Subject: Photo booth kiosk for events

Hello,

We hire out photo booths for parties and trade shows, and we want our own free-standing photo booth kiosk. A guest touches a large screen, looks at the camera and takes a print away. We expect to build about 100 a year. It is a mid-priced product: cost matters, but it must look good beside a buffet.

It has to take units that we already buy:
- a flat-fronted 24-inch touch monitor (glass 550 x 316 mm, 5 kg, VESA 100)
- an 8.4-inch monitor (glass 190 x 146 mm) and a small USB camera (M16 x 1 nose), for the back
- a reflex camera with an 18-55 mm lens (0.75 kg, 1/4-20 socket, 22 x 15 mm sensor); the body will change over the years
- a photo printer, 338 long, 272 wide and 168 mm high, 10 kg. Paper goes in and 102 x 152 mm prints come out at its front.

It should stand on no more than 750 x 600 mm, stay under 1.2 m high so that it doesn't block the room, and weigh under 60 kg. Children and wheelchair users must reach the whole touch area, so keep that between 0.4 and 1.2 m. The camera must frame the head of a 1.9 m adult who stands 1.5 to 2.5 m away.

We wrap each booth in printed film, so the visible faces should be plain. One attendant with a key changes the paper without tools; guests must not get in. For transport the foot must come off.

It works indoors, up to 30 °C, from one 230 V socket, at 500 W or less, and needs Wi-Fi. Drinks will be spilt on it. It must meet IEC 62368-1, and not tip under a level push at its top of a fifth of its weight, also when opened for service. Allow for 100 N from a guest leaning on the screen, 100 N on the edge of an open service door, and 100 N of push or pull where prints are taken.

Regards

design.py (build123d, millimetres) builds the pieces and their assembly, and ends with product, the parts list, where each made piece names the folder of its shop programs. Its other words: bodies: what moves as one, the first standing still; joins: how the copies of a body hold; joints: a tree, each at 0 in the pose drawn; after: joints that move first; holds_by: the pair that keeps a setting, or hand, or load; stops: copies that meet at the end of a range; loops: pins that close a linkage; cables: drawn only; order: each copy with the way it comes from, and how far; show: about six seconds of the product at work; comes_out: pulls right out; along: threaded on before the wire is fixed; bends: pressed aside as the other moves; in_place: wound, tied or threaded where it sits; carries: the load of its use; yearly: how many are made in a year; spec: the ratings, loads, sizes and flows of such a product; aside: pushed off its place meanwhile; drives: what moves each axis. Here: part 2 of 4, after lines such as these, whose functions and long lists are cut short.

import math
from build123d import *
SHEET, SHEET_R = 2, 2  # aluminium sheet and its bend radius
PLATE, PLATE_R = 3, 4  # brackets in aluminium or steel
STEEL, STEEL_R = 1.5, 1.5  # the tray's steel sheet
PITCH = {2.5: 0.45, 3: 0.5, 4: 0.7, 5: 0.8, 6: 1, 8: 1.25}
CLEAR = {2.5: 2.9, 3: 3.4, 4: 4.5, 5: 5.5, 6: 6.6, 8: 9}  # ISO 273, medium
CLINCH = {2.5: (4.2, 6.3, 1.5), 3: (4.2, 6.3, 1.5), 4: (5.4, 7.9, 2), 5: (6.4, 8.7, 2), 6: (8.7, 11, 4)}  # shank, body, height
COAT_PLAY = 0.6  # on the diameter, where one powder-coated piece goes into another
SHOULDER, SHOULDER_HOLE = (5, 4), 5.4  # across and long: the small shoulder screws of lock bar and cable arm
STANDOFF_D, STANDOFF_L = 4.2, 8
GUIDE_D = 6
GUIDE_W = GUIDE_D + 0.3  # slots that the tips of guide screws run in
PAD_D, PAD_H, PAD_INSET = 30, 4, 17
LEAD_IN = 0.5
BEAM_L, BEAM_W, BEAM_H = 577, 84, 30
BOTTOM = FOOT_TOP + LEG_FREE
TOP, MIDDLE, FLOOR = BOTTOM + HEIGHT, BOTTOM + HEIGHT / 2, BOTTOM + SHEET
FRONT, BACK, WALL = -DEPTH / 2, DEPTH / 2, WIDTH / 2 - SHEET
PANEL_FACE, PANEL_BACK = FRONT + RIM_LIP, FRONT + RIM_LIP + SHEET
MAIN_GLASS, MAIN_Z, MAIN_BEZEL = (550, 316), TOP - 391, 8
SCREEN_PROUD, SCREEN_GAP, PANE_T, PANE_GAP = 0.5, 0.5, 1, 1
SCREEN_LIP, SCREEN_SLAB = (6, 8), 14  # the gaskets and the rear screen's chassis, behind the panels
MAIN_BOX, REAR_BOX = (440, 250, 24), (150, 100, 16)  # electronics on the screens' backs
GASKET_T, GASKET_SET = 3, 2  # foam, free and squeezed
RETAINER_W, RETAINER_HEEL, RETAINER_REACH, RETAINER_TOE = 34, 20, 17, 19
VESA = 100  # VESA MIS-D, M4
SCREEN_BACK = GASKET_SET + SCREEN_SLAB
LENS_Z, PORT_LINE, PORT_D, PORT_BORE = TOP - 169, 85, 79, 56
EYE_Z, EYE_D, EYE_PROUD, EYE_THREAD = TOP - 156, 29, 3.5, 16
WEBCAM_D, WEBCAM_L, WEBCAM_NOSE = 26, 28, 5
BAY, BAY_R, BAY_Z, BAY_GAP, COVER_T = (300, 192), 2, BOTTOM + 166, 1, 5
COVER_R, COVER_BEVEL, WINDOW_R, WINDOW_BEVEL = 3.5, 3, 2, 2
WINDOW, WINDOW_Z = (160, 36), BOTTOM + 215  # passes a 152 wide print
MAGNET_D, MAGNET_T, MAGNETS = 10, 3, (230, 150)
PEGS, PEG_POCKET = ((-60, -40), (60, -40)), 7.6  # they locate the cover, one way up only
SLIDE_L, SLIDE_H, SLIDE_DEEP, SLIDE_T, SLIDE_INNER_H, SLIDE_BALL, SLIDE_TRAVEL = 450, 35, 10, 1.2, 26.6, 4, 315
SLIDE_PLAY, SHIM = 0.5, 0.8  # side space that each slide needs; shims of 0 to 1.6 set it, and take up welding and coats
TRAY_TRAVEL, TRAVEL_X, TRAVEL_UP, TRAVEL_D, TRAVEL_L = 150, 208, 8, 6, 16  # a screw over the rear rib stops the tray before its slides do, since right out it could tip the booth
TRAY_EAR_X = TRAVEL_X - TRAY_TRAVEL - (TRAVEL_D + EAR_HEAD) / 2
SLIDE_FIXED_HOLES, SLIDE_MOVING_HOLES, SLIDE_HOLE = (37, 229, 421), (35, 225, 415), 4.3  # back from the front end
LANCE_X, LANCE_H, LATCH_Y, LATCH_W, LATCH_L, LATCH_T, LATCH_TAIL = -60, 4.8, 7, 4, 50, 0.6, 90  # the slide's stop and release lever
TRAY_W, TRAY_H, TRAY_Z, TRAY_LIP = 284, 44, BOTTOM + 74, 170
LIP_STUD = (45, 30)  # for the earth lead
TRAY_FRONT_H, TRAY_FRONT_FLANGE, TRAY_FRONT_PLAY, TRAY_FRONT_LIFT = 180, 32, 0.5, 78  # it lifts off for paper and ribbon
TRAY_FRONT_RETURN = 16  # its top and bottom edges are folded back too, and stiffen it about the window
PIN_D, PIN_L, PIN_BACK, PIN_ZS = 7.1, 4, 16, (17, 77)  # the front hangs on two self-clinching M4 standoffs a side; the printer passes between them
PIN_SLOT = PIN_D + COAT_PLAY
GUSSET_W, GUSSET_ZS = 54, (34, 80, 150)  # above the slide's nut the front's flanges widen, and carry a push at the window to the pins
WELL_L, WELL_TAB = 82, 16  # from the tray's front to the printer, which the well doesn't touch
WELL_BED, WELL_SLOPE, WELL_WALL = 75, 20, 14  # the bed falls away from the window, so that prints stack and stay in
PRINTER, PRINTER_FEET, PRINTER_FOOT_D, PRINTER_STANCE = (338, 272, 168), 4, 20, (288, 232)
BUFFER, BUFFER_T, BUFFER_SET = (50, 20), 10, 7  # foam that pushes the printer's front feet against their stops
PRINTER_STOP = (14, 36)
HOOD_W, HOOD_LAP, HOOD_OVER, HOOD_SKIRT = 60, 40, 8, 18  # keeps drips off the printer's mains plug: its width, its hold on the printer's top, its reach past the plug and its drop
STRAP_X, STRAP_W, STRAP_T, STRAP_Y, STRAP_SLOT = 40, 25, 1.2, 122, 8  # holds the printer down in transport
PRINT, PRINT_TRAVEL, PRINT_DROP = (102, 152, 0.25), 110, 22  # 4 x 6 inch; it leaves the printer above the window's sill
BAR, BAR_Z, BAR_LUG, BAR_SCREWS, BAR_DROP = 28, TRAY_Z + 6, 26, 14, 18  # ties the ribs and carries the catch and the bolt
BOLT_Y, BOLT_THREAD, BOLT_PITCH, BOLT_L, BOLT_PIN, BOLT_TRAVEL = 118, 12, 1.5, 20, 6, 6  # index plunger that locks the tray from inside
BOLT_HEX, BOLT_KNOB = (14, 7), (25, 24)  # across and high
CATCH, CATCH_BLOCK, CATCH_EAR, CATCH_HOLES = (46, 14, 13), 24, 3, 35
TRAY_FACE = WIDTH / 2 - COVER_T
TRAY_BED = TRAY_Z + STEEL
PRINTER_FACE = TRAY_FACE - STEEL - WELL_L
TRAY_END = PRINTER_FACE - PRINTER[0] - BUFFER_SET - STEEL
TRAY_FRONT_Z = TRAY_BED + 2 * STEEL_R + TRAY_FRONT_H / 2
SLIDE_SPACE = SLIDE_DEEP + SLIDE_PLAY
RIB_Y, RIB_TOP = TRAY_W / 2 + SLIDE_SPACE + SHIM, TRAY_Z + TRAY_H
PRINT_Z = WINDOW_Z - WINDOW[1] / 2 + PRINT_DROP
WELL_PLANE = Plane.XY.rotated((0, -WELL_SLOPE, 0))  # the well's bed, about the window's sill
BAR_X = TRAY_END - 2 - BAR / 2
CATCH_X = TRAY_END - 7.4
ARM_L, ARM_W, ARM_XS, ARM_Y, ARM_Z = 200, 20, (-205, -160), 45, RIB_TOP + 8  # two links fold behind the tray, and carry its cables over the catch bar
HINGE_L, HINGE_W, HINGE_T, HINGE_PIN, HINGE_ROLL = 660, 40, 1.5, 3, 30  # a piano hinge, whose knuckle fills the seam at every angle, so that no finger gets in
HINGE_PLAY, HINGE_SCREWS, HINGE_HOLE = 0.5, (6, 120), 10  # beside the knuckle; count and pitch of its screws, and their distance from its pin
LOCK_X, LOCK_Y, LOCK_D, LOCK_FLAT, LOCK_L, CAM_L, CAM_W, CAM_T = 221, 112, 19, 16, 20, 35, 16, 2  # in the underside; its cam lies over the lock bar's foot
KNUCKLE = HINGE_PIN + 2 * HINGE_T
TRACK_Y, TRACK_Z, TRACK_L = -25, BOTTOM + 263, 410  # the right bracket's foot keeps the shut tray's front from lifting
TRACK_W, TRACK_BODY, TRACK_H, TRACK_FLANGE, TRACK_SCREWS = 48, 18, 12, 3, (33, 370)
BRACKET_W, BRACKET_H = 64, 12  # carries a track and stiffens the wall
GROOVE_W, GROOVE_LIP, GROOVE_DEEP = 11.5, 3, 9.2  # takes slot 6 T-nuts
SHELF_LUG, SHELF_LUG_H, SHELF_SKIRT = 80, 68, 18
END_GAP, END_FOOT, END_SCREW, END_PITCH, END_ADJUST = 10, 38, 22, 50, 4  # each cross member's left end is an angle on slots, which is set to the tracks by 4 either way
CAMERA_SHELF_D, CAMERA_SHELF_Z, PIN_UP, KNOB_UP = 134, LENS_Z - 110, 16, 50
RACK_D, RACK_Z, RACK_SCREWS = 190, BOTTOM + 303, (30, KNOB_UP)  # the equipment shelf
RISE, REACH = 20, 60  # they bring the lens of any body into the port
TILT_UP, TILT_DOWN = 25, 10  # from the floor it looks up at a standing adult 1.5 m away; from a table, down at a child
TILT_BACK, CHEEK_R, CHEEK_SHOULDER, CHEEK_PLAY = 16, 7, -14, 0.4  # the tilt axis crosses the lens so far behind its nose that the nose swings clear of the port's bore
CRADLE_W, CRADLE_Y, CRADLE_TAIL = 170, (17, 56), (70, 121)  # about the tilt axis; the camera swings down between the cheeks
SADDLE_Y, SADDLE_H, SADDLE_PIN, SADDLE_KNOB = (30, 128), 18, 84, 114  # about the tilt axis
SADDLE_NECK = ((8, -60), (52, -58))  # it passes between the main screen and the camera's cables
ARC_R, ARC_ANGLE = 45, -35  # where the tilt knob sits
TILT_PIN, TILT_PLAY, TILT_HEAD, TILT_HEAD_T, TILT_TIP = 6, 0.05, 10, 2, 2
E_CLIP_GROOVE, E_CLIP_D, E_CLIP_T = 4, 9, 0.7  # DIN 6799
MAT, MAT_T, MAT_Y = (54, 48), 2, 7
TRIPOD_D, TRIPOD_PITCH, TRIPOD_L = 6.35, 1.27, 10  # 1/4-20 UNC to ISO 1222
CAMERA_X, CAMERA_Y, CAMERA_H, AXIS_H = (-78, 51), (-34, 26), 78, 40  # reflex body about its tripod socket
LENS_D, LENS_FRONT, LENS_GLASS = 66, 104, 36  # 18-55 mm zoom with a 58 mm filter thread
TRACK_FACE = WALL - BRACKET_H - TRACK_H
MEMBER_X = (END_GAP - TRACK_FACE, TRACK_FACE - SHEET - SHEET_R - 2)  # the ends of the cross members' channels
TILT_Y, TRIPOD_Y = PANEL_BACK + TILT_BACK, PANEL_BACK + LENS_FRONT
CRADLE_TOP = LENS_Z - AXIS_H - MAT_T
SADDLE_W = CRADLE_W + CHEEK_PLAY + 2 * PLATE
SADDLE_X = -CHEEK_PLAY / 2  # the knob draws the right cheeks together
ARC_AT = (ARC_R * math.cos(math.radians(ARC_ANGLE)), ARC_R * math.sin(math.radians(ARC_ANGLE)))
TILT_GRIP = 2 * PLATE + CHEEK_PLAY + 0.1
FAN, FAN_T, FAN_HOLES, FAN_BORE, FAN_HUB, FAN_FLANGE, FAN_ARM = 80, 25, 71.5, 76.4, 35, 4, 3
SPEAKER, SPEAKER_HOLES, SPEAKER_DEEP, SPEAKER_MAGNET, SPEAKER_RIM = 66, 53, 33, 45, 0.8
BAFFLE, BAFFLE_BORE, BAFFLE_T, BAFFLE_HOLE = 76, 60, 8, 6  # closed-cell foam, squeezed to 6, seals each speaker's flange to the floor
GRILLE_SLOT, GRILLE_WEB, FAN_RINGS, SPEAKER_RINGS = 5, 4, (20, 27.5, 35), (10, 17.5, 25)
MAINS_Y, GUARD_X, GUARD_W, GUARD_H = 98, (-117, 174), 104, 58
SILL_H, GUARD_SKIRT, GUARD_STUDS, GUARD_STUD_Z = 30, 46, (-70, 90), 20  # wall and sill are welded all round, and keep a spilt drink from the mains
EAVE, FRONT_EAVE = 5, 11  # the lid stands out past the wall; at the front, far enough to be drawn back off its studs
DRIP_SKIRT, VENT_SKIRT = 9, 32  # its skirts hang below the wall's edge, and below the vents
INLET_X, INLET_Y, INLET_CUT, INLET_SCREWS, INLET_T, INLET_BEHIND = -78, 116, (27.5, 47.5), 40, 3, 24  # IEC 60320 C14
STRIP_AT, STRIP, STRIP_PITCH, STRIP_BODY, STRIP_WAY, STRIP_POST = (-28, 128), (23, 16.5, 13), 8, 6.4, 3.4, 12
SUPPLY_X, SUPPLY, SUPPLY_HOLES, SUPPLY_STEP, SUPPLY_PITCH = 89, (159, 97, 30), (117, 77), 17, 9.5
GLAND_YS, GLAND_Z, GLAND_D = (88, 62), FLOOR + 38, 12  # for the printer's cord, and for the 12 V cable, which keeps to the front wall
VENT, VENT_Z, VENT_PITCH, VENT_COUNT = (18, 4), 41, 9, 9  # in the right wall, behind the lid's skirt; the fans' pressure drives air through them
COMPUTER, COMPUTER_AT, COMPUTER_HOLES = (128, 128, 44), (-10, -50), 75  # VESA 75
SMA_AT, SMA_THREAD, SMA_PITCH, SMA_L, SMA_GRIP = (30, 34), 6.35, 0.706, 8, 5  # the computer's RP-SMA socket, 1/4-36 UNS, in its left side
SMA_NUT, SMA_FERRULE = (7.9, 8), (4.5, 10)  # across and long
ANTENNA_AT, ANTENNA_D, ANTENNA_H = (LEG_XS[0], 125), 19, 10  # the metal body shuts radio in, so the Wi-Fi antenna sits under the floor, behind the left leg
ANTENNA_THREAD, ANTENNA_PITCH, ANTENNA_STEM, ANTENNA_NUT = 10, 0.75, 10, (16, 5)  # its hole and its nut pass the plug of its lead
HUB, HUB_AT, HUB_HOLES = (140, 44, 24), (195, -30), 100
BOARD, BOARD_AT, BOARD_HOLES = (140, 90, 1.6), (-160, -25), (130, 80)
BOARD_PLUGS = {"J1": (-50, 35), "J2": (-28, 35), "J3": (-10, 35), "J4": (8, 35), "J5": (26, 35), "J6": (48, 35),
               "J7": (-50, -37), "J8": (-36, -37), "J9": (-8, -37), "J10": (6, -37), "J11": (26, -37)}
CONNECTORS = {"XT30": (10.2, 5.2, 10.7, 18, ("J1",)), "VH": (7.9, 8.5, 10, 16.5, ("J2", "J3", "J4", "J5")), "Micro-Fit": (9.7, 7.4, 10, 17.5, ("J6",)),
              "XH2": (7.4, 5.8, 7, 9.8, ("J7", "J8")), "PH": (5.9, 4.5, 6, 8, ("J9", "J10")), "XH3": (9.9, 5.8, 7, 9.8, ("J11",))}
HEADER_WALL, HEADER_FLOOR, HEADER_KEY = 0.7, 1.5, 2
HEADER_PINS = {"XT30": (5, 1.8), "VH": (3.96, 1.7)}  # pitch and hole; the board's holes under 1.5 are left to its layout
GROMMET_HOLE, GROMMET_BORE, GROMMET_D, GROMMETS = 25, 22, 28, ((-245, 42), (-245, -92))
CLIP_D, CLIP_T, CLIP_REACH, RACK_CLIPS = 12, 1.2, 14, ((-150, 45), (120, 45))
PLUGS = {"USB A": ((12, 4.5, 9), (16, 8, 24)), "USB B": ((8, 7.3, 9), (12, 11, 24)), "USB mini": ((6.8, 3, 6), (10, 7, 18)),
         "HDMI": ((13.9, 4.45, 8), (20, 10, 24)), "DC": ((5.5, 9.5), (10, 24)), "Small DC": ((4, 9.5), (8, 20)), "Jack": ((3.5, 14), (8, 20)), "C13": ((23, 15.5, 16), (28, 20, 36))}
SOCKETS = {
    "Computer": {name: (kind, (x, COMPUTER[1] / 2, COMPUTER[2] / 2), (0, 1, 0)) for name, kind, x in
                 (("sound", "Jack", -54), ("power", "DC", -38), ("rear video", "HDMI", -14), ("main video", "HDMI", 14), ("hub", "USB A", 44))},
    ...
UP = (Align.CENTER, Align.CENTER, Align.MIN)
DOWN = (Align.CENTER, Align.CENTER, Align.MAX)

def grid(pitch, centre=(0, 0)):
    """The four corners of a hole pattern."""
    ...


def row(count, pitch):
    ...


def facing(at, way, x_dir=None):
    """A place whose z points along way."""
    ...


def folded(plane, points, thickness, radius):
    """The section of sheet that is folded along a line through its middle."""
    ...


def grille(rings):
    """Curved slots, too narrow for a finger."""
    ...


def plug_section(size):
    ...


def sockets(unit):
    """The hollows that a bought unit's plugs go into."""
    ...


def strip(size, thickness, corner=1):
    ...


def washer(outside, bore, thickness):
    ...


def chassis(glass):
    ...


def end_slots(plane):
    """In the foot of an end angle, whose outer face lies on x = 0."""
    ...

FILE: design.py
def make_tray_front():
    """Its face lies on x = 0, and its slotted flanges drop over the pins inside the tray's sides."""
    side = TRAY_W / 2 - 1.5 * STEEL - TRAY_FRONT_PLAY
    edge, corner = (TRAY_FRONT_H - STEEL) / 2, STEEL / 2 + STEEL_R + 1
    seat, mouth = TRAY_Z + PIN_ZS[1] + PIN_D / 2 - TRAY_FRONT_Z, corner - edge
    with BuildPart() as front:
        extrude(folded(Plane.XY, [(-TRAY_FRONT_FLANGE, -side), (-STEEL / 2, -side), (-STEEL / 2, side), (-TRAY_FRONT_FLANGE, side)], STEEL, STEEL_R), edge - corner, both=True)
        fillet(front.edges().filter_by(Axis.Y).group_by(Axis.X)[0], 3)
        extrude(folded(Plane.XZ, [(-TRAY_FRONT_RETURN, -edge), (-STEEL / 2, -edge), (-STEEL / 2, edge), (-TRAY_FRONT_RETURN, edge)], STEEL, STEEL_R), side - corner, both=True)
        fillet(front.edges().filter_by(Axis.Z).filter_by_position(Axis.X, -TRAY_FRONT_RETURN - 0.1, -TRAY_FRONT_RETURN + 0.1), 3)
        with BuildSketch(Plane.XZ.offset(side), Plane.XZ.offset(-side)) as gussets:
            Polygon(*[(-back, TRAY_Z + z - TRAY_FRONT_Z) for back, z in zip((TRAY_FRONT_FLANGE, GUSSET_W, TRAY_FRONT_FLANGE), reversed(GUSSET_ZS))], align=None)
            fillet(gussets.vertices().group_by(Axis.X)[0], 20)
        extrude(amount=STEEL / 2, both=True)
        with BuildSketch(Plane.YZ):
            with Locations((0, WINDOW_Z - TRAY_FRONT_Z)):
                RectangleRounded(*WINDOW, WINDOW_R)
            with Locations(*[(y, BAY_Z + z - TRAY_FRONT_Z) for y, z in PEGS]):
                Circle(PIN_D / 2)
        extrude(amount=-STEEL, mode=Mode.SUBTRACT)
        with BuildSketch(Plane.XZ.offset(side), Plane.XZ.offset(-side)):
            with Locations((-PIN_BACK, mouth)):
                SlotOverall(2 * (seat - mouth), PIN_SLOT, rotation=90)
                RegularPolygon(PIN_SLOT / 2 + 2, 4)  # lead-in
        extrude(amount=STEEL, both=True, mode=Mode.SUBTRACT)
    return front.part


def make_print_well():
    """The trough under the printer's mouth; the window's sill lies on z = 0, and its tabs on x = 0."""
    side, neck, top, low = (WINDOW[0] + STEEL) / 2, -STEEL - STEEL_R - 2, WINDOW[1], 4 * STEEL
    bed, back = -STEEL / 2, -WELL_BED - STEEL - STEEL_R - 1
    rear, front = (WELL_PLANE.from_local_coords((x, 0, low)) for x in (-WELL_BED, -low))
    across, along = Plane((0, 0, 0), (0, 1, 0), WELL_PLANE.x_dir).offset(-WELL_BED), Plane((0, 0, 0), WELL_PLANE.x_dir, (0, -1, 0))
    with BuildPart() as well:
        extrude(folded(across, [(-side, low), (-side, bed), (side, bed), (side, low)], STEEL, STEEL_R), WELL_BED - low, dir=WELL_PLANE.x_dir)
        extrude(folded(along, [(back, WELL_WALL), (back, bed), (bed, bed)], STEEL, STEEL_R), WINDOW[0] / 2 - 2 * STEEL_R, both=True)
        with BuildSketch(Plane.XZ.offset(side), Plane.XZ.offset(-side)):
            Polygon((rear.X, rear.Z), (front.X, front.Z), (neck, low), (neck, top), (rear.X, top), align=None)
        extrude(amount=STEEL / 2, both=True)
        for s in (-1, 1):
            extrude(folded(Plane.XY.offset(low), [(neck, s * side), (bed, s * side), (bed, s * (side + WELL_TAB))], STEEL, STEEL_R), top - low, dir=(0, 0, 1))
    return well.part


def make_bay_cover():
    """Its back lies on z = 0; its window stands back from the well's edges by the play that it has in the bay."""
    with BuildPart() as cover:
        with BuildSketch():
            RectangleRounded(*(size - 2 * BAY_GAP for size in BAY), COVER_R)
            with Locations((0, WINDOW_Z - BAY_Z)):
                RectangleRounded(*(size + 2 * BAY_GAP for size in WINDOW), WINDOW_R, mode=Mode.SUBTRACT)
        extrude(amount=COVER_T)
        chamfer(cover.faces().sort_by(Axis.Z)[-1].outer_wire().edges(), COVER_BEVEL)
        chamfer(cover.faces().sort_by(Axis.Z)[-1].inner_wires()[0].edges(), WINDOW_BEVEL)
        with GridLocations(*MAGNETS, 2, 2):
            Cylinder(MAGNET_D / 2 + 0.05, MAGNET_T, align=UP, mode=Mode.SUBTRACT)
        with Locations(*PEGS):
            Cylinder(PEG_POCKET / 2, MAGNET_T, align=UP, mode=Mode.SUBTRACT)
    return cover.part


def make_printer_buffer():
    return strip(BUFFER, BUFFER_T, 2)


def make_printer_stop():
    return strip(PRINTER_STOP, PLATE, 2)


def make_plug_hood():
    """Taped to the printer's top, whose place it shares; the mains plug draws out below its skirt."""
    kind, at, _ = SOCKETS["Printer"]["mains"]
    high, back = PRINTER[2] + SHEET / 2, at[0] - PLUGS[kind][1][-1] - HOOD_OVER
    with BuildPart() as hood:
        extrude(folded(Plane.XZ.offset(-at[1]), [(at[0] + HOOD_LAP, high), (back, high), (back, PRINTER[2] - HOOD_SKIRT)], SHEET, SHEET_R), HOOD_W / 2, both=True)
    return hood.part


def make_arm_link():
    """Runs along x from a pivot; a pivot's hole takes a shoulder screw or a clinch nut, so both links are alike."""
    with BuildPart() as link:
        with BuildSketch():
            with Locations((ARM_L / 2, 0)):
                SlotCenterToCenter(ARM_L, ARM_W)
                Circle(PIN_D / 2, mode=Mode.SUBTRACT)
                with GridLocations(ARM_L, 0, 2, 1):
                    Circle(SHOULDER_HOLE / 2, mode=Mode.SUBTRACT)
        extrude(amount=PLATE)
    return link.part


# ================================================================ tracks, shelves and camera mount
def track_section():
    """Half of the T-track's outline, from its back to the floor of its groove."""
    return [(TRACK_W / 2, 0), (TRACK_W / 2, TRACK_FLANGE), (TRACK_BODY / 2, TRACK_FLANGE), (TRACK_BODY / 2, TRACK_H), (GUIDE_W / 2, TRACK_H),
            (GUIDE_W / 2, TRACK_H - GROOVE_LIP), (GROOVE_W / 2, TRACK_H - GROOVE_LIP), (GROOVE_W / 2, TRACK_H - GROOVE_DEEP)]


def make_track():
    """Runs along x, with its back on z = 0."""
    with BuildPart() as track:
        with BuildSketch(Plane.YZ):
            Polygon(*track_section(), *[(-y, z) for y, z in reversed(track_section())], align=None)
        extrude(amount=TRACK_L / 2, both=True)
        with GridLocations(*reversed(TRACK_SCREWS), 2, 2):
            Hole(CLEAR[4] / 2)
    return track.part


def make_wall_bracket():
    """A channel along x, whose edges are welded to the wall at z = 0."""
    y, z = (BRACKET_W - SHEET) / 2, BRACKET_H - SHEET / 2
    with BuildPart() as bracket:
        extrude(folded(Plane.YZ, [(-y, 0), (-y, z), (y, z), (y, 0)], SHEET, SHEET_R), TRACK_L / 2, both=True)
        with GridLocations(*reversed(TRACK_SCREWS), 2, 2):
            Hole(CLINCH[4][0] / 2)
    return bracket.part


def shelf(depth, lug_holes):
    """A channel with a lug bent up at the right track, and holes for an end angle at the left; its top lies on z = 0."""
    skirt, lug, bed = (depth - SHEET) / 2, TRACK_FACE - SHEET / 2, -SHEET / 2
    with BuildPart(mode=Mode.PRIVATE) as channel:
        extrude(folded(Plane.YZ.offset(MEMBER_X[0]), [(-skirt, -SHELF_SKIRT), (-skirt, bed), (skirt, bed), (skirt, -SHELF_SKIRT)], SHEET, SHEET_R), MEMBER_X[1] - MEMBER_X[0], dir=(1, 0, 0))
        extrude(folded(Plane.XZ, [(0, bed), (lug, bed), (lug, SHELF_LUG_H)], SHEET, SHEET_R), SHELF_LUG / 2, both=True)
        fillet(channel.edges().filter_by(Axis.X).group_by(Axis.Z)[-1], 8)
        for z, d in lug_holes:
            with Locations(facing((0, 0, z), (1, 0, 0))):
                Hole(d / 2)
        with Locations(*[(END_SCREW - TRACK_FACE, y) for y in row(2, END_PITCH)]):
            Hole(CLINCH[4][0] / 2)
    return channel.part


def make_shelf_end():
    """The left lug of either shelf: it lies on the track at x = 0, and on the shelf at z = 0."""
    middle = SHEET / 2
    with BuildPart() as end:
        extrude(folded(Plane.XZ, [(END_FOOT, middle), (middle, middle), (middle, SHELF_LUG_H)], SHEET, SHEET_R), SHELF_LUG / 2, both=True)
        fillet(end.edges().filter_by(Axis.X).group_by(Axis.Z)[-1] + end.edges().filter_by(Axis.Z).group_by(Axis.X)[-1], 8)
        for z, d in ((PIN_UP, CLINCH[6][0]), *[(z, CLEAR[6]) for z in RACK_SCREWS]):
            with Locations(facing((0, 0, z), (1, 0, 0))):
                Hole(d / 2)
        extrude(end_slots(Plane.XY), SHEET, both=True, mode=Mode.SUBTRACT)
    return end.part


def make_camera_shelf():
    with BuildPart() as carrier:
        add(shelf(CAMERA_SHELF_D, [(PIN_UP, CLINCH[6][0]), (KNOB_UP, CLEAR[6])]))
        with BuildSketch():
            with Locations((0, TILT_Y - TRACK_Y + (SADDLE_PIN + SADDLE_KNOB + REACH) / 2)):
                SlotOverall(SADDLE_KNOB - SADDLE_PIN + REACH + GUIDE_D, GUIDE_W, rotation=90)  # its ends are the saddle's stops
        extrude(amount=-SHEET, mode=Mode.SUBTRACT)
    return carrier.part


COMPUTER_SCREWS = grid((COMPUTER_HOLES, COMPUTER_HOLES), COMPUTER_AT)
HUB_SCREWS = [(HUB_AT[0] + side * HUB_HOLES / 2, HUB_AT[1]) for side in (-1, 1)]
BOARD_POSTS = grid(BOARD_HOLES, BOARD_AT)


def make_equipment_shelf():
    with BuildPart() as rack:
        add(shelf(RACK_D, [(z, CLEAR[6]) for z in RACK_SCREWS]))
        for places, d in ((COMPUTER_SCREWS + HUB_SCREWS, CLEAR[4]), (BOARD_POSTS, STANDOFF_D), (GROMMETS, GROMMET_HOLE), (RACK_CLIPS, 4)):
            with Locations(*[(x, y - TRACK_Y) for x, y in places]):
                Hole(d / 2)
    return rack.part


def cheeks(width, bed, span, back, front):
    """A channel with its underside at the height of bed, whose cheeks rise to the tilt axis by the corners at their back and front."""
    cheek, low = (width - PLATE) / 2, bed + PLATE + PLATE_R + 2
    with BuildPart(mode=Mode.PRIVATE) as channel:
        extrude(folded(Plane.XZ.offset(-span[0]), [(-cheek, low), (-cheek, bed + PLATE / 2), (cheek, bed + PLATE / 2), (cheek, low)], PLATE, PLATE_R), span[1] - span[0], dir=(0, 1, 0))
        with BuildSketch(Plane.YZ.offset(-cheek), Plane.YZ.offset(cheek)) as side:
            Polygon((span[0], low), (span[1], low), *back, (CHEEK_R, CHEEK_R), (-CHEEK_R, CHEEK_R), (-CHEEK_R, -CHEEK_R), *front, align=None)
            fillet(side.vertices().filter_by(lambda v: v.Y > low + 1), CHEEK_R - 1)
            Circle(TILT_PIN / 2, mode=Mode.SUBTRACT)
        extrude(amount=PLATE / 2, both=True)
    return channel.part


def make_saddle():
    """Slides on the shelf, and reaches forward with the tilt pins to each side of the lens; about the tilt axis."""
    bed, spare = CAMERA_SHELF_Z - LENS_Z, math.degrees(0.15 / ARC_R)  # the slot is wider than the stud
    with BuildPart() as saddle:
        add(cheeks(SADDLE_W, bed, SADDLE_Y, [(SADDLE_Y[1], bed + SADDLE_H), SADDLE_NECK[1], (SADDLE_NECK[1][0], CHEEK_SHOULDER)], [SADDLE_NECK[0]]))
        with BuildSketch(Plane.YZ):
            with BuildLine(mode=Mode.PRIVATE) as arc:
                CenterArc((0, 0), ARC_R, ARC_ANGLE - TILT_UP + spare, TILT_UP + TILT_DOWN - 2 * spare)
            SlotArc(arc.edge(), 5.3)  # its ends are the cradle's stops
        extrude(amount=SADDLE_W, mode=Mode.SUBTRACT)
        with Locations((-SADDLE_X, SADDLE_PIN), (-SADDLE_X, SADDLE_KNOB)):
            Hole(CLINCH[6][0] / 2)
    return saddle.part


def make_cradle():
    """Carries the camera on its tail; about the tilt axis."""
    bed = CRADLE_TOP - PLATE - LENS_Z
    with BuildPart() as cradle:
        add(cheeks(CRADLE_W, bed, CRADLE_Y, [(CRADLE_Y[1], CHEEK_SHOULDER)], []))
        with BuildSketch(Plane.XY.offset(bed)):
            with Locations((0, CRADLE_Y[0])):
                RectangleRounded(CRADLE_TAIL[0], CRADLE_TAIL[1] - CRADLE_Y[0], 8, align=(Align.CENTER, Align.MIN))
            with Locations((0, TRIPOD_Y - TILT_Y)):
                Circle(CLEAR[6] / 2, mode=Mode.SUBTRACT)
        extrude(amount=PLATE)
        with Locations(facing(((CRADLE_W - PLATE) / 2, *ARC_AT), (1, 0, 0))):
            Cylinder(CLINCH[5][0] / 2, PLATE, mode=Mode.SUBTRACT)
    return cradle.part


def make_tilt_pin():
    """The head bears on z = 0."""
    groove = E_CLIP_T + 0.1
    with BuildPart() as pin:
        Cylinder(TILT_HEAD / 2, TILT_HEAD_T, align=UP)
        Cylinder((TILT_PIN - TILT_PLAY) / 2, TILT_GRIP + groove + TILT_TIP, align=DOWN)
        chamfer(pin.edges().group_by(Axis.Z)[0], LEAD_IN)
        with Locations((0, 0, -TILT_GRIP - groove)):
            add(washer(TILT_HEAD, E_CLIP_GROOVE, groove), mode=Mode.SUBTRACT)
    return pin.part


def make_camera_mat():
    with BuildPart() as mat:
        with BuildSketch():
            with Locations((0, MAT_Y)):
                RectangleRounded(*MAT, 3)
            Circle(4, mode=Mode.SUBTRACT)
        extrude(amount=MAT_T)
    return mat.part


# ================================================================ electrics
def make_guard_wall():
    """Front and ends of the room that shuts in every live terminal; it stands on z = 0, about the middle of its width."""
    front, back = (SHEET - GUARD_W) / 2, GUARD_W / 2 - SHEET
    left, right = GUARD_X[0] + SHEET / 2, GUARD_X[1] - SHEET / 2
    with BuildPart() as wall:
        extrude(folded(Plane.XY, [(left, back), (left, front), (right, front), (right, back)], SHEET, SHEET_R), GUARD_H - SHEET, dir=(0, 0, 1))
        with BuildSketch(Plane.YZ.offset(right)):
            with Locations(*[(y, VENT_Z) for y in row(VENT_COUNT, VENT_PITCH)]):
                SlotOverall(*VENT, rotation=90)
        extrude(amount=SHEET, both=True, mode=Mode.SUBTRACT)
        with Locations(*[facing((left, y - MAINS_Y, GLAND_Z - FLOOR), (1, 0, 0)) for y in GLAND_YS]):
            Cylinder((GLAND_D + COAT_PLAY) / 2, SHEET, mode=Mode.SUBTRACT)
    return wall.part


def make_guard_sill():
    """Closes the back of that room, low enough for the supply to pass over it; its outer face lies on y = 0."""
    with BuildPart() as sill:
        with BuildSketch(Plane.XZ):
            with Locations((GUARD_X[0], 0)):
                Rectangle(GUARD_X[1] - GUARD_X[0], SILL_H, align=Align.MIN)
            with Locations(*[(x, GUARD_STUD_Z) for x in GUARD_STUDS]):
                Circle(4 / 2, mode=Mode.SUBTRACT)
        extrude(amount=SHEET)
    return sill.part


def make_mains_guard():
    """The room's roof, with a drip skirt all round; off its studs and lifted over the wall's edge, it draws out by the doorway under the rib. The floor lies on z = 0."""
    top, front, back = GUARD_H - SHEET / 2, -(GUARD_W + SHEET) / 2 - FRONT_EAVE, (GUARD_W + SHEET) / 2
    left, right = GUARD_X[0] - EAVE - SHEET / 2, GUARD_X[1] + EAVE + SHEET / 2
    corner, low = SHEET / 2 + SHEET_R + 1, GUARD_H - GUARD_SKIRT  # the corners' reliefs lie outside the wall
    start = front + FRONT_EAVE - EAVE + corner  # the end skirts keep behind the floor beam
    with BuildPart() as guard:
        extrude(folded(Plane.YZ.offset(left + corner), [(front, GUARD_H - DRIP_SKIRT), (front, top), (back, top), (back, low)], SHEET, SHEET_R), right - left - 2 * corner, dir=(1, 0, 0))
        extrude(folded(Plane.XZ.offset(-start), [(left, GUARD_H - DRIP_SKIRT), (left, top), (right, top), (right, GUARD_H - VENT_SKIRT)], SHEET, SHEET_R), back - corner - start, dir=(0, 1, 0))
        with BuildSketch(Plane.XZ.offset(-back)):
            with Locations(*[(x, GUARD_STUD_Z) for x in GUARD_STUDS]):
                Circle(CLEAR[4] / 2)
        extrude(amount=SHEET, both=True, mode=Mode.SUBTRACT)
    return guard.part


def make_fan_guard():
    with BuildPart() as guard:
        with BuildSketch():
            RectangleRounded(FAN + 4, FAN + 4, 5)
            add(grille(FAN_RINGS), mode=Mode.SUBTRACT)
            with GridLocations(FAN_HOLES, FAN_HOLES, 2, 2):
                Circle(CLEAR[4] / 2, mode=Mode.SUBTRACT)
        extrude(amount=SHEET)
    return guard.part


def make_speaker_gasket():
    with BuildPart() as foam:
        with BuildSketch():
            RectangleRounded(BAFFLE, BAFFLE, 8)
            Circle(BAFFLE_BORE / 2, mode=Mode.SUBTRACT)
            with GridLocations(SPEAKER_HOLES, SPEAKER_HOLES, 2, 2):
                Circle(BAFFLE_HOLE / 2, mode=Mode.SUBTRACT)
        extrude(amount=BAFFLE_T)
    return foam.part


def make_control_board():
    """Fuses each 12 V load, makes the camera's 8 V and the amplifiers' 5 V, switches the fans by temperature and drives the speakers."""
    with BuildPart() as board:
        with BuildSketch():
            Rectangle(*BOARD[:2])
            with GridLocations(*BOARD_HOLES, 2, 2):
                Circle(3.2 / 2, mode=Mode.SUBTRACT)
            for kind, (pitch, hole) in HEADER_PINS.items():
                with Locations(*[BOARD_PLUGS[name] for name in CONNECTORS[kind][-1]]):
                    with GridLocations(pitch, 0, 2, 1):
                        Circle(hole / 2, mode=Mode.SUBTRACT)
        extrude(amount=BOARD[2])
    return board.part


# ================================================================ bought units
def screen(unit, glass, bezel, frame, box):
    """A monitor that looks along -y; the back of the panel that it sits in lies on y = 0."""
    face = Plane.XZ.offset(SHEET + SCREEN_PROUD)
    with BuildPart() as monitor:
        for plane, size, depth in ((face, glass, SHEET + SCREEN_PROUD + GASKET_SET), (Plane.XZ.offset(-GASKET_SET), frame, SCREEN_SLAB), (Plane.XZ.offset(-SCREEN_BACK), box, box[2])):
            with BuildSketch(plane):
                RectangleRounded(*size[:2], 1)
            extrude(amount=-depth)
        with BuildSketch(face):
            Rectangle(*(size - 2 * (bezel - PANE_GAP) for size in glass))
        extrude(amount=-PANE_T - 0.3, mode=Mode.SUBTRACT)
        add(sockets(unit), mode=Mode.SUBTRACT)
    return monitor.part


def make_main_screen():
    with BuildPart() as monitor:
        add(screen("Main screen", MAIN_GLASS, MAIN_BEZEL, MAIN_GLASS, MAIN_BOX))
        with Locations(*[facing((x, SCREEN_BACK + MAIN_BOX[2], z), (0, 1, 0)) for x, z in grid((VESA, VESA))]):
            Hole(4 / 2, 8)
    return monitor.part


def make_pane(glass, bezel):
    with BuildPart() as pane:
        with BuildSketch(Plane.XZ.offset(SHEET + SCREEN_PROUD - 0.3)):
            Rectangle(*(size - 2 * bezel for size in glass))
        extrude(amount=-PANE_T)
    return pane.part


def make_camera():
    """Reflex body and zoom lens, about the tripod socket."""
    lens = Plane((0, CAMERA_Y[0], AXIS_H), (1, 0, 0), (0, -1, 0))
    front = LENS_FRONT + CAMERA_Y[0]
    with BuildPart() as camera:
        with BuildSketch() as plan:
            Polygon((CAMERA_X[0], CAMERA_Y[0] - 18), (CAMERA_X[0] + 34, CAMERA_Y[0] - 18), (CAMERA_X[0] + 34, CAMERA_Y[0]), (CAMERA_X[1], CAMERA_Y[0]),
                    (CAMERA_X[1], CAMERA_Y[1]), (CAMERA_X[0], CAMERA_Y[1]), align=None)
            fillet(plan.vertices(), 8)
        extrude(amount=CAMERA_H)
        fillet(camera.edges().group_by(Axis.Z)[-1], 5)
        with BuildSketch(Plane.XZ.offset(-CAMERA_Y[1] + 6)):  # prism housing
            with Locations((0, CAMERA_H + 10)):
                Trapezoid(58, 22, 60)
        extrude(amount=48)
        with Locations((-46, 0, CAMERA_H)):  # mode dial
            Cylinder(10, 7, align=UP)
        with BuildSketch(Plane(lens.origin, (1, 0, 0), (0, 0, -1))):  # mount, zoom ring, focus ring and the stepped bezel that holds the glass
            Polygon((0, 0), (30, 0), (30, 8), (LENS_D / 2, 10), (LENS_D / 2, 46), (31, 48), (31, front), (23, front), (23, front - 1.5), (20.5, front - 1.5),
                    (20.5, front - 3), (LENS_GLASS / 2 - 1, front - 3), (LENS_GLASS / 2 - 1, front - 4.2), (LENS_GLASS / 2, front - 4.2),
                    (LENS_GLASS / 2, front - 6), (0, front - 6), align=None)
        revolve(axis=Axis(lens.origin, lens.z_dir))
        Cylinder(TRIPOD_D / 2, 7, align=UP, mode=Mode.SUBTRACT)
        add(sockets("Camera"), mode=Mode.SUBTRACT)
    return camera.part


def make_lens_glass(diameter, edge, crown):
    with BuildPart() as glass:
        with BuildSketch(Plane.XZ):
            with BuildLine():
                Polyline((0, edge + crown), (0, 0), (diameter / 2, 0), (diameter / 2, edge))
                TangentArc((0, edge + crown), (diameter / 2, edge), tangent=(1, 0))
            make_face()
        revolve(axis=Axis.Z)
    return glass.part


def make_rear_camera():
    """Its shoulder bears on z = 0, and its M16 x 1 nose screws into the ring."""
    with BuildPart() as camera:
        Cylinder(WEBCAM_D / 2, WEBCAM_L, align=DOWN)
        chamfer(camera.edges().group_by(Axis.Z)[0], 3)
        Cylinder(EYE_THREAD / 2, WEBCAM_NOSE, align=UP)
        with Locations((0, 0, WEBCAM_NOSE)):
            Hole(EYE_THREAD / 4, 2)
    return camera.part

def make_printer():
    """Its face lies on x = 0 and its feet on z = 0."""
    length, width, height = PRINTER
    with BuildPart() as printer:
        with BuildSketch(Plane.XY.offset(PRINTER_FEET)):
            RectangleRounded(length, width, 12, align=(Align.MAX, Align.CENTER))
        extrude(amount=height - PRINTER_FEET)
        fillet(printer.edges().group_by(Axis.Z)[-1], 6)
        with Locations(*grid(PRINTER_STANCE, (-length / 2, 0))):
            Cylinder(PRINTER_FOOT_D / 2, PRINTER_FEET, align=UP)
        with Locations((0, 0, PRINT_Z - TRAY_BED - 0.05)):  # the print's way out
            Box(PRINT[0] + 2, PRINT[1] + 0.4, PRINT[2] + 0.2, align=(Align.MAX, Align.CENTER, Align.MIN), mode=Mode.SUBTRACT)
        with Locations((0, 0, 55)):  # scrap box
            Box(4, 190, 70, mode=Mode.SUBTRACT)
        add(sockets("Printer"), mode=Mode.SUBTRACT)
    return printer.part


def make_printer_strap():
    """Round the printer and under the tray's bed, which lies on z = 0; its overlap is left out."""
    half = [(STRAP_Y, -STEEL), (PRINTER[1] / 2, PRINTER_FEET), (PRINTER[1] / 2, PRINTER[2])]
    with BuildPart() as strap:
        with BuildSketch(Plane.YZ) as loop:
            Polygon(*half, *[(-y, z) for y, z in reversed(half)], align=None)
            fillet(loop.vertices().group_by(Axis.Y)[-1], 6)
            inside = loop.face()
            offset(amount=STRAP_T)
            add(inside, mode=Mode.SUBTRACT)
        extrude(amount=STRAP_W / 2, both=True)
    return strap.part


def make_print():
    with BuildPart() as photo:
        Box(*PRINT, align=(Align.MAX, Align.CENTER, Align.MIN))
    return photo.part


def case(unit, size, screws):
    with BuildPart() as box:
        with BuildSketch():
            RectangleRounded(*size[:2], 5)
        extrude(amount=size[2])
        fillet(box.edges().group_by(Axis.Z)[-1], 2)
        with Locations(*screws):
            Cylinder(4 / 2, 8, align=UP, mode=Mode.SUBTRACT)
        add(sockets(unit), mode=Mode.SUBTRACT)
    return box.part


SMA_SOCKET = facing((-COMPUTER[0] / 2, *SMA_AT), (-1, 0, 0))


def make_computer():
    with BuildPart() as computer:
        add(case("Computer", COMPUTER, grid((COMPUTER_HOLES, COMPUTER_HOLES))))
        with Locations(SMA_SOCKET):
            Cylinder(SMA_THREAD / 2, SMA_L, align=UP)
    return computer.part


def make_antenna():
    """Its dome seats on z = 0, and its lead leaves by the stem."""
    with BuildPart() as antenna:
        Cylinder(ANTENNA_D / 2, ANTENNA_H, align=DOWN)
        fillet(antenna.edges().group_by(Axis.Z)[0], ANTENNA_H / 2)
        Cylinder(ANTENNA_THREAD / 2, ANTENNA_STEM, align=UP)
        chamfer(antenna.edges().group_by(Axis.Z)[-1], LEAD_IN)
    return antenna.part


def make_sma_plug():
    """Its nut draws it on to the socket's end, which lies on z = 0."""
    with BuildPart() as plug:
        with BuildSketch(Plane.XY.offset(-SMA_GRIP)):
            RegularPolygon(SMA_NUT[0] / 2, 6, major_radius=False)
        extrude(amount=SMA_NUT[1])
        Cylinder(SMA_FERRULE[0] / 2, SMA_NUT[1] - SMA_GRIP + SMA_FERRULE[1], align=UP)
        Cylinder(SMA_THREAD / 2, SMA_GRIP, align=DOWN, mode=Mode.SUBTRACT)
    return plug.part


def make_plug(kind):
    """The unit's face lies on z = 0."""
    shell, grip = PLUGS[kind]
    with BuildPart() as plug:
        with BuildSketch():
            plug_section(shell)
        extrude(amount=-shell[-1])
        with BuildSketch():
            plug_section(grip)
        extrude(amount=grip[-1])
    return plug.part


def make_board_plug(kind):
    """The board's face lies on z = 0."""
    width, depth, height, mated, _ = CONNECTORS[kind]
    with BuildPart() as plug:
        with BuildSketch(Plane.XY.offset(HEADER_FLOOR)):
            Rectangle(width - 2 * HEADER_WALL, depth - 2 * HEADER_WALL)
            Rectangle(HEADER_KEY, depth / 2, align=(Align.CENTER, Align.MIN))
        extrude(amount=mated - HEADER_FLOOR)
    return plug.part


def make_header(kind):
    """Its pins are left out."""
    with BuildPart() as header:
        Box(*CONNECTORS[kind][:3], align=UP)
        add(make_board_plug(kind), mode=Mode.SUBTRACT)
    return header.part


def slide_channel(height, web, lip, turned, length):
    low = min(web, lip)
    with BuildPart(mode=Mode.PRIVATE) as rail:
        with BuildSketch(Plane.YZ):
            with Locations((0, low)):
                Rectangle(height, abs(lip - web), align=(Align.CENTER, Align.MIN))
            with Locations((0, low + (SLIDE_T if web < lip else -SLIDE_T))):
                Rectangle(height - 2 * SLIDE_T - 2 * turned, abs(lip - web), align=(Align.CENTER, Align.MIN), mode=Mode.SUBTRACT)
            with Locations((0, (web + lip) / 2)):
                Rectangle(height - 2 * SLIDE_T, abs(lip - web) - 2 * SLIDE_T, mode=Mode.SUBTRACT)  # the edges turn in over the balls
        extrude(amount=-length)
        fillet(rail.edges().filter_by(Axis.X).group_by(Axis.Z)[0 if web < lip else -1], SLIDE_T)
    return rail.part


def ball_rows(x):
    return [Location((x, side * (SLIDE_H + SLIDE_INNER_H - 2 * SLIDE_T) / 4, 5.8), (0, 90, 0)) for side in (-1, 1)]


def make_cabinet_rail():
    with BuildPart() as rail:
        add(slide_channel(SLIDE_H, 0, SLIDE_DEEP - 0.8, 1.5, SLIDE_L))
        with Locations(*ball_rows(-SLIDE_L / 2)):
            Cylinder(SLIDE_BALL / 2, SLIDE_L + 1, mode=Mode.SUBTRACT)
        with Locations(*ball_rows(-0.14 * SLIDE_L)):
            Cylinder(SLIDE_BALL / 2, 0.25 * SLIDE_L)
        with Locations((SLIDE_T / 2 - SLIDE_L, 0, 0)):
            Box(SLIDE_T, SLIDE_H / 3, SLIDE_DEEP - 2, align=UP)  # the stop at the back
        with Locations((LANCE_X, LATCH_Y, 0)):
            Box(3, LATCH_W, LANCE_H, align=(Align.MIN, Align.CENTER, Align.MIN))
        with Locations(*[(-back, 0) for back in SLIDE_FIXED_HOLES]):
            Hole(SLIDE_HOLE / 2)
    return rail.part


def make_drawer_rail():
    with BuildPart() as rail:
        add(slide_channel(SLIDE_INNER_H, SLIDE_SPACE, 3.2 + SLIDE_PLAY, 0, SLIDE_L - 3))
        with Locations(*ball_rows(-SLIDE_L / 2)):
            Cylinder(SLIDE_BALL / 2 + 0.05, SLIDE_L + 1, mode=Mode.SUBTRACT)
        with Locations(*[(-back, 0) for back in SLIDE_MOVING_HOLES]):
            Hole(SLIDE_HOLE / 2)
    return rail.part


def make_slide_latch():
    """Rides over the lance as the tray goes in, and then butts against it; with the tray right out, past its travel stop, its tail stands clear of the cabinet rail for a thumb."""
    tip, web = LANCE_X - SLIDE_TRAVEL, SLIDE_SPACE - SLIDE_T
    line = [(tip - LATCH_L, web), (tip - LATCH_L + 10, web), (tip - 10, LANCE_H)]
    inner, outer = LATCH_Y - LATCH_W / 2 - 0.5, LATCH_Y + LATCH_W / 2
    with BuildPart() as latch:
        with BuildSketch(Plane.XZ.offset(-LATCH_Y)):
            Polygon(*[(x, z - LATCH_T) for x, z in line], *reversed(line), align=None)
        extrude(amount=LATCH_W / 2, both=True)
        with BuildSketch(Plane.XY.offset(LANCE_H)):
            Polygon((tip - 10, 0), (tip + LATCH_TAIL, 0), (tip + LATCH_TAIL, inner), (tip, inner), (tip, outer), (tip - 10, outer), align=None)
        extrude(amount=-LATCH_T)
    return latch.part


def hinge_leaf(first):
    """One leaf about the pin, with every second roll of the knuckle; it runs along x, and its back faces -y."""
    with BuildPart(mode=Mode.PRIVATE) as leaf:
        with BuildSketch():
            Circle(KNUCKLE / 2)
            with Locations((0, -KNUCKLE / 2)):
                Rectangle(HINGE_W / 2, HINGE_T, align=Align.MIN)
        extrude(amount=HINGE_L / 2, both=True)
        with Locations(*[(0, 0, z) for z in row(HINGE_L // HINGE_ROLL, HINGE_ROLL)[first::2]]):
            Box(KNUCKLE + 2 * HINGE_PLAY, 2 * KNUCKLE, HINGE_ROLL + 0.2, mode=Mode.SUBTRACT)
    return leaf.part


def make_door_leaf():
    with BuildPart() as leaf:
        add(hinge_leaf(0))
        Hole(HINGE_PIN / 2 + 0.03)
    return leaf.part


def make_jamb_leaf():
    """With the pin, which is pinched in its rolls."""
    with BuildPart() as leaf:
        add(mirror(hinge_leaf(1), Plane.XZ, mode=Mode.PRIVATE))
        Cylinder(HINGE_PIN / 2, HINGE_L)
        with Locations(*[facing((HINGE_HOLE, 0, z), (0, 1, 0)) for z in row(*HINGE_SCREWS)]):
            Hole(CLEAR[4] / 2)
    return leaf.part


def make_catch_housing():
    """The poles lie on y = 0."""
    length, depth, height = CATCH
    with BuildPart() as housing:
        with Locations((0, TRAY_END - CATCH_X, 0)):
            Box(length, depth - 0.8, CATCH_EAR, align=UP)
            fillet(housing.edges().filter_by(Axis.Z), 3)
            Box(CATCH_BLOCK, depth - 0.8, height, align=UP)
            with GridLocations(CATCH_HOLES, 0, 2, 1):
                Hole(3.5 / 2)
        add(make_catch_magnet(), mode=Mode.SUBTRACT)
    return housing.part


def make_catch_magnet():
    with BuildPart() as magnet:
        with Locations((0, 0, CATCH[2] / 2)):
            Box(CATCH_BLOCK - 4, CATCH[1] - 2.2, 9, align=(Align.CENTER, Align.MIN, Align.CENTER))
    return magnet.part


def make_bolt_body():
    """Its hexagon seats on z = 0."""
    with BuildPart() as body:
        Cylinder(BOLT_THREAD / 2, BOLT_L, align=DOWN)
        chamfer(body.edges().group_by(Axis.Z)[0], 0.6 * BOLT_PITCH)
        with BuildSketch():
            RegularPolygon(BOLT_HEX[0] / 2, 6, major_radius=False)
        extrude(amount=BOLT_HEX[1])
        Hole(BOLT_PIN / 2 + 0.03)
    return body.part


def make_bolt_plunger():
    low, r, high = BOLT_HEX[1] + 0.3, BOLT_KNOB[0] / 2, BOLT_KNOB[1]
    with BuildPart() as plunger:
        with Locations((0, 0, low)):
            Cylinder(BOLT_PIN / 2, low + BOLT_L + BOLT_TRAVEL, align=DOWN)
            chamfer(plunger.edges().group_by(Axis.Z)[0], LEAD_IN)
            Cone(0.6 * r, r, 0.6 * high, align=UP)
        with Locations((0, 0, low + high)):
            Cylinder(r, 0.4 * high, align=DOWN)
        fillet(plunger.edges().group_by(Axis.Z)[-1], 0.3 * high)
    return plunger.part


def lock_section(play):
    with BuildSketch(mode=Mode.PRIVATE) as section:
        Circle((LOCK_D + play) / 2)
        Rectangle(2 * LOCK_D, LOCK_FLAT + play, mode=Mode.INTERSECT)
    return section.sketch


def make_lock_barrel():
    with BuildPart() as barrel:
        extrude(lock_section(0), -LOCK_L)
        Cylinder(23 / 2, 2.5, align=UP)
        chamfer(barrel.edges().group_by(Axis.Z)[-1], 1)
        Hole(13.1 / 2)
    return barrel.part


def make_lock_plug():
    with BuildPart() as plug:
        with Locations((0, 0, 2.5)):
            Cylinder(13 / 2, LOCK_L + 2.7, align=DOWN)
            Box(2.3, 7.8, 16.5, align=DOWN, mode=Mode.SUBTRACT)  # keyway
    return plug.part


def make_lock_cam():
    with BuildPart() as cam:
        with BuildSketch(Plane.XY.offset(-LOCK_L - 0.2)) as shape:
            Rectangle(CAM_L, CAM_W, align=(Align.MIN, Align.CENTER))
            fillet(shape.vertices().group_by(Axis.X)[-1], 3)
            Circle(CAM_W / 2)
        extrude(amount=-CAM_T)
        with BuildSketch(Plane.XY.offset(-LOCK_L - 0.2 - CAM_T)):  # its screw
            RegularPolygon(4, 6, major_radius=False)
        extrude(amount=-3.3)
    return cam.part


def make_fan_frame():
    """Air leaves toward -z."""
    with BuildPart() as frame:
        with BuildSketch(Plane.XY, Plane.XY.offset(FAN_T - FAN_FLANGE)):
            RectangleRounded(FAN, FAN, 3.5)
        extrude(amount=FAN_FLANGE)
        Cylinder(FAN / 2 - 0.2, FAN_T, align=UP)
        Hole(FAN_BORE / 2)
        Cylinder(FAN_HUB / 2, FAN_ARM, align=UP)
        for turn in (0, 90):
            Box(FAN_BORE + 1, 4.2, FAN_ARM, rotation=(0, 0, turn), align=UP)
        with GridLocations(FAN_HOLES, FAN_HOLES, 2, 2):
            Cylinder(7 / 2, FAN_T, align=UP)  # closed corners take through bolts
            Hole(4.3 / 2)
    return frame.part


def make_fan_rotor():
    low, high = FAN_ARM + 0.4, FAN_T - 0.5
    with BuildPart() as rotor:
        with Locations((0, 0, (low + high) / 2)):
            with PolarLocations(FAN_BORE / 4 + 5, 7):
                Box(FAN_BORE / 2 - 13, 23, 1.2, rotation=(48, 0, 0))
            Cylinder(FAN_BORE / 2 - 1, high - low, mode=Mode.INTERSECT)
            Cylinder(FAN_HUB / 2, high - low)
    return rotor.part


def make_speaker():
    """The flange's back lies on z = 0, and the sound goes to +z."""
    with BuildPart() as speaker:
        with BuildSketch():
            RectangleRounded(SPEAKER, SPEAKER, 7)
            with GridLocations(SPEAKER_HOLES, SPEAKER_HOLES, 2, 2):
                Circle(3.6 / 2, mode=Mode.SUBTRACT)
        extrude(amount=SPEAKER_RIM)
        with Locations((0, 0, SPEAKER_RIM)):
            Cone(25.5, 30, 19.8, align=DOWN)  # basket
            Cone(9, 26, 15, align=DOWN, mode=Mode.SUBTRACT)  # cone
            Torus(27, 2.2)
        with Locations((0, 0, -SPEAKER_DEEP)):
            Cylinder(SPEAKER_MAGNET / 2, SPEAKER_DEEP - 19, align=UP)
    return speaker.part


INLET_TABS = {"live in": (-7, -15.5), "neutral in": (7, -15.5), "earth": (0, -11.5), "live pole": (-4, 10.5), "neutral pole": (4, 10.5), "live": (-4, 17.5), "neutral": (4, 17.5)}


def make_inlet():
    """C14 inlet, fuse drawer and two-pole switch; the cord plugs in from +z."""
    with BuildPart() as inlet:
        with BuildSketch():
            RectangleRounded(31, 51.5, 2)
            SlotOverall(INLET_SCREWS + 10, 10)
        extrude(amount=INLET_T)
        with BuildSketch():
            RectangleRounded(*(size - 0.4 for size in INLET_CUT), 2.3)
        extrude(amount=-INLET_BEHIND)
        with BuildSketch(Plane.XY.offset(INLET_T)):
            Polygon((-12.3, -21.8), (12.3, -21.8), (12.3, -10.2), (7.3, -5.2), (-7.3, -5.2), (-12.3, -10.2), align=None)
        extrude(amount=-16.5, mode=Mode.SUBTRACT)
        with Locations(*[(*INLET_TABS[pin], INLET_T - 17) for pin in ("live in", "neutral in", "earth")]):
            Box(2, 4, 15.5, align=UP)
        with Locations(*[(*tab, -INLET_BEHIND) for tab in INLET_TABS.values()]):
            Box(0.8, 4.8, 8, align=DOWN)
        with BuildSketch(Plane.XZ.offset(-14)):  # rocker
            Polygon((-9, INLET_T), (9, INLET_T), (9, INLET_T + 3.5), (0, INLET_T + 1), align=None)
        extrude(amount=6.3, both=True)
        with Locations((0, 0.3, INLET_T)):  # fuse drawer
            Box(23, 7, 0.8, align=UP)
        with Locations(*[(side * INLET_SCREWS / 2, 0, INLET_T) for side in (-1, 1)]):
            CounterSinkHole(CLEAR[3] / 2, 2.24 * 3 / 2, counter_sink_angle=90)
    return inlet.part


def make_terminal_strip():
    with BuildPart() as block:
        Box(STRIP[0] - 2, 5.1, 2.5, align=UP)
        with GridLocations(STRIP_PITCH, 0, 3, 1):
            Box(STRIP_PITCH - 1, STRIP[1], STRIP_BODY, align=UP)
            with GridLocations(0, 8.4, 1, 2):
                Cylinder(3, STRIP[2], align=UP)
            with Locations(facing((0, 0, STRIP_WAY), (0, 1, 0))):
                Hole(2.8 / 2)
        with GridLocations(STRIP_PITCH, 0, 2, 1):
            Hole(2.7 / 2)
    return block.part


SUPPLY_ENDS = {name: (SUPPLY[0] / 2 - SUPPLY_STEP / 2, -SUPPLY[1] / 2 + 3 + (k + 0.5) * SUPPLY_PITCH) for k, name in enumerate(("live", "neutral", "earth", "minus", "minus 2", "plus", "plus 2"))}


def make_supply():
    """The terminals lie at +x."""
    length, width, height = SUPPLY
    with BuildPart() as supply:
        Box(length, width, 1.5, align=UP)
        with Locations((-SUPPLY_STEP / 2, 0, 0)):
            Box(length - SUPPLY_STEP, width, height, align=UP)
        with Locations(*SUPPLY_ENDS.values()):
            Box(SUPPLY_STEP, SUPPLY_PITCH, height - 13, align=UP)
            Cylinder(3.3, height - 10.5, align=UP)
        with Locations((-SUPPLY_STEP / 2, 0, height)):
            with GridLocations(8, 0, 16, 1):
                Box(3, width - 20, 2, mode=Mode.SUBTRACT)  # vents
        with GridLocations(*SUPPLY_HOLES, 2, 2):
            Cylinder(3 / 2, 2.5, align=UP, mode=Mode.SUBTRACT)
    return supply.part


# ================================================================ standard parts
def make_screw(kind, d, length):
    """ISO 4762 (cap), ISO 7380 (button) or ISO 10642 (countersunk)."""
    head, high = {"cap": (1.5 * d + 1, d), "button": (1.9 * d, 0.55 * d), "countersunk": (2.24 * d, 0)}[kind]
    key = {2.5: 1.5, 3: 2, 4: 2.5, 6: 4, 8: 5}[d] + (kind == "cap")
    with BuildPart() as screw:
        Cylinder(d / 2, length, align=DOWN)
        chamfer(screw.edges().group_by(Axis.Z)[0], 0.6 * PITCH[d])
        if kind == "countersunk":
            Cone(d / 2, head / 2, (head - d) / 2, align=DOWN)
        else:
            Cylinder(head / 2, high, align=UP)
            fillet(screw.edges().group_by(Axis.Z)[-1], (0.8 if kind == "button" else 0.1) * high)
        with BuildSketch(Plane.XY.offset(high)):
            RegularPolygon(key / 2, 6, major_radius=False)
        extrude(amount=-0.45 * d, mode=Mode.SUBTRACT)
    return screw.part


def make_bolt(d, flats, length):
    """ISO 4017."""
    with BuildPart() as bolt:
        with BuildSketch():
            RegularPolygon(flats / 2, 6, major_radius=False)
        extrude(amount=0.7 * d)
        Cylinder(d / 2, length, align=DOWN)
        chamfer(bolt.edges().group_by(Axis.Z)[0], 0.6 * PITCH[d])
    return bolt.part


def make_nut(d, flats, height, flange=0):
    with BuildPart() as nut:
        with BuildSketch():
            RegularPolygon(flats / 2, 6, major_radius=False)
        extrude(amount=height)
        if flange:
            Cylinder(flange / 2, d / 5, align=UP)
        Hole(d / 2)
    return nut.part


def make_clinch_nut(d):
    shank, body, height = CLINCH[d]
    with BuildPart() as nut:
        Cylinder(body / 2, height, align=UP)
        Cylinder(shank / 2, 0.9, align=DOWN)
        Hole(d / 2)
    return nut.part


def make_stud(d, length, flange=0):
    with BuildPart() as stud:
        Cylinder(d / 2, length, align=UP)
        chamfer(stud.edges().group_by(Axis.Z)[-1], 0.12 * d)
        if flange:
            Cylinder(flange / 2, 1, align=UP)
    return stud.part


def make_shoulder_screw(shoulder, threaded, head, key):
    """Each size is a diameter and a length; the shoulder seats on z = 0."""
    with BuildPart() as screw:
        Cylinder(threaded[0] / 2, threaded[1], align=DOWN)
        chamfer(screw.edges().group_by(Axis.Z)[0], 0.5)
        Cylinder(shoulder[0] / 2, shoulder[1], align=UP)
        with Locations((0, 0, shoulder[1])):
            Cylinder(head[0] / 2, head[1], align=UP)
        with BuildSketch(Plane.XY.offset(shoulder[1] + head[1])):
            RegularPolygon(key / 2, 6, major_radius=False)
        extrude(amount=-head[1] / 2, mode=Mode.SUBTRACT)
    return screw.part


def make_star_knob(diameter, height, d, length):
    """DIN 6336; the hub seats on z = 0."""
    with BuildPart() as knob:
        with BuildSketch(Plane.XY.offset(height / 2)) as star:
            Circle(diameter / 2)
            with PolarLocations(0.56 * diameter, 7):
                Circle(0.15 * diameter, mode=Mode.SUBTRACT)
            fillet(star.vertices(), 0.06 * diameter)
        extrude(amount=height / 2)
        Cylinder(12 / 2, height / 2, align=UP)
        Cylinder(d / 2, length, align=DOWN)
    return knob.part


def make_tripod_screw():
    with BuildPart() as screw:
        Cylinder(22 / 2, 5, align=UP)
        chamfer(screw.edges().filter_by(GeomType.CIRCLE), 0.5)
        Cylinder(TRIPOD_D / 2, TRIPOD_L, align=DOWN)
    return screw.part


def make_t_nut():
    """Its shoulders bear under the groove's lips on z = 0; the groove runs along x."""
    with BuildPart() as nut:
        with BuildSketch(Plane.YZ.offset(-6)):
            Polygon((-5.3, 0), (-5.3, -3.2), (-3.5, -5), (3.5, -5), (5.3, -3.2), (5.3, 0), (2.95, 0), (2.95, 0.9), (-2.95, 0.9), (-2.95, 0), align=None)
        extrude(amount=17, dir=(1, 0, 0))
        Hole(6 / 2)
    return nut.part


def make_e_clip():
    with BuildPart() as clip:
        with BuildSketch():
            Circle(E_CLIP_D / 2)
            Circle(E_CLIP_GROOVE / 2, mode=Mode.SUBTRACT)
            Rectangle(E_CLIP_D, 0.84 * E_CLIP_GROOVE, align=(Align.MIN, Align.CENTER), mode=Mode.SUBTRACT)
        extrude(amount=E_CLIP_T)
    return clip.part


def make_gland():
    with BuildPart() as gland:
        Cylinder(16.7 / 2, 22, align=UP)
        chamfer(gland.edges().group_by(Axis.Z)[-1], 2.3)
        with BuildSketch():
            RegularPolygon(15 / 2, 6, major_radius=False)
        extrude(amount=3.5)
        Cylinder(GLAND_D / 2, 8, align=DOWN)
        Hole(7 / 2)
    return gland.part


def make_grommet():
    """A snap bushing; the sheet lies from z = 0 down."""
    bore, neck, barb = GROMMET_BORE / 2, GROMMET_HOLE / 2 - 0.05, GROMMET_HOLE / 2 + 0.4
    with BuildPart() as grommet:
        with BuildSketch(Plane.XZ):
            Polygon((bore, 1.5), (bore, -7), (bore + 0.8, -7), (barb, -SHEET - 0.1), (neck, -SHEET - 0.1), (neck, 0), (GROMMET_D / 2, 0), (GROMMET_D / 2, 1.5), align=None)
        revolve(axis=Axis.Z)
        Box(GROMMET_D, 3, 20, align=(Align.MIN, Align.CENTER, Align.CENTER), mode=Mode.SUBTRACT)  # it is split, and closes as it goes in
    return grommet.part


def make_p_clip(bore, reach):
    """About its screw; the cables run along y."""
    with BuildPart() as clip:
        with BuildSketch(Plane.XZ):
            with Locations((-reach, 0)):
                Rectangle(reach + 5, 2 * CLIP_T, align=Align.MIN)
            with Locations((-reach, bore / 2 + CLIP_T)):
                Circle(bore / 2 + CLIP_T)
                Circle(bore / 2, mode=Mode.SUBTRACT)
        extrude(amount=5, both=True)
        Hole(4.4 / 2)
    return clip.part


def make_ring_terminal():
    """The wire leaves along +x."""
    with BuildPart() as terminal:
        with BuildSketch():
            Circle(8.5 / 2)
            Rectangle(9, 3.4, align=(Align.MIN, Align.CENTER))
            Circle(4.3 / 2, mode=Mode.SUBTRACT)
        extrude(amount=0.8)
        with Locations(facing((7.8, 0, 2.45), (1, 0, 0))):
            Cylinder(4.9 / 2, 10.5, align=UP)
    return terminal.part


def make_pad():
    with BuildPart() as pad:
        Cone(0.42 * PAD_D, PAD_D / 2, PAD_H, align=DOWN)
    return pad.part


def make_magnet():
    with BuildPart() as magnet:
        Cylinder(MAGNET_D / 2, MAGNET_T, align=UP)
    return magnet.part


# ================================================================ places
SIDES = (-1, 1)
XP, XN, YP, YN, ZP, ZN = (1, 0, 0), (-1, 0, 0), (0, 1, 0), (0, -1, 0), (0, 0, 1), (0, 0, -1)
TURNED = Rot(180, 0, 0)
BEAM_TOP, ROOF = FLOOR + BEAM_H, TOP - SHEET
STRIP_Z, SPEAKER_Z = BOTTOM + STRIP_POST, BOTTOM + STANDOFF_L + SPEAKER_RIM
RING_T, RING_WIRE, M4_NUT_H, WASHER_T, M4_WASHER = 0.8, (18.3, 0, 2.45), 4.6, 1.6, (9, 4.3, SHIM)  # earth terminals, flange nuts, M6 and M4 washers


def on(z, places, way=ZP):
    return [facing((x, y, z), way) for x, y in places]


def lifted(places, height):
    return [place * Pos(0, 0, height) for place in places]


def retainers(y, way, z, glass, spacing):
    reach = chassis(glass)[1] / 2 + RETAINER_REACH
    return [facing((x, y, z + side * reach), way, (side * way[1], 0, 0)) for x in row(*spacing) for side in SIDES]


def on_tracks(heights):
    """Places on the tracks' faces, left then right."""
    return [facing((side * TRACK_FACE, TRACK_Y, z), (-side, 0, 0), ZP) for side in SIDES for z in heights]


PORT, EYE = facing((0, PANEL_FACE, LENS_Z), YN), facing((0, BACK, EYE_Z), YP)
COVER = facing((TRAY_FACE, 0, BAY_Z), XP)
CATCH_PLACE = Pos(TRAY_END, 0, BAR_Z) * Rot(0, 0, 90)
BOLT = Pos(BAR_X, BOLT_Y, BAR_Z + BOLT_L - PLATE)
CATCH_SCREWS = [(CATCH_X, y) for y in row(2, CATCH_HOLES)]
FRONT_PINS = [facing((TRAY_FACE - PIN_BACK, side * TRAY_W / 2, TRAY_Z + z), (0, -side, 0)) for side in SIDES for z in PIN_ZS]
TRAY_EARTH_PLACE = facing((TRAY_END, LIP_STUD[0], TRAY_Z + LIP_STUD[1]), XN, YP)
TRAVEL_STOP = facing((TRAVEL_X, RIB_Y + PLATE, RIB_TOP + TRAVEL_UP), YP)
TRAY_EAR_PLACE = facing((TRAY_EAR_X, TRAY_W / 2, RIB_TOP + TRAVEL_UP), YP)
PRINTER_STOPS = [(PRINTER_FACE - (PRINTER[0] - PRINTER_STANCE[0] - PRINTER_FOOT_D - PRINTER_STOP[0]) / 2, y) for y in row(2, PRINTER_STANCE[1])]
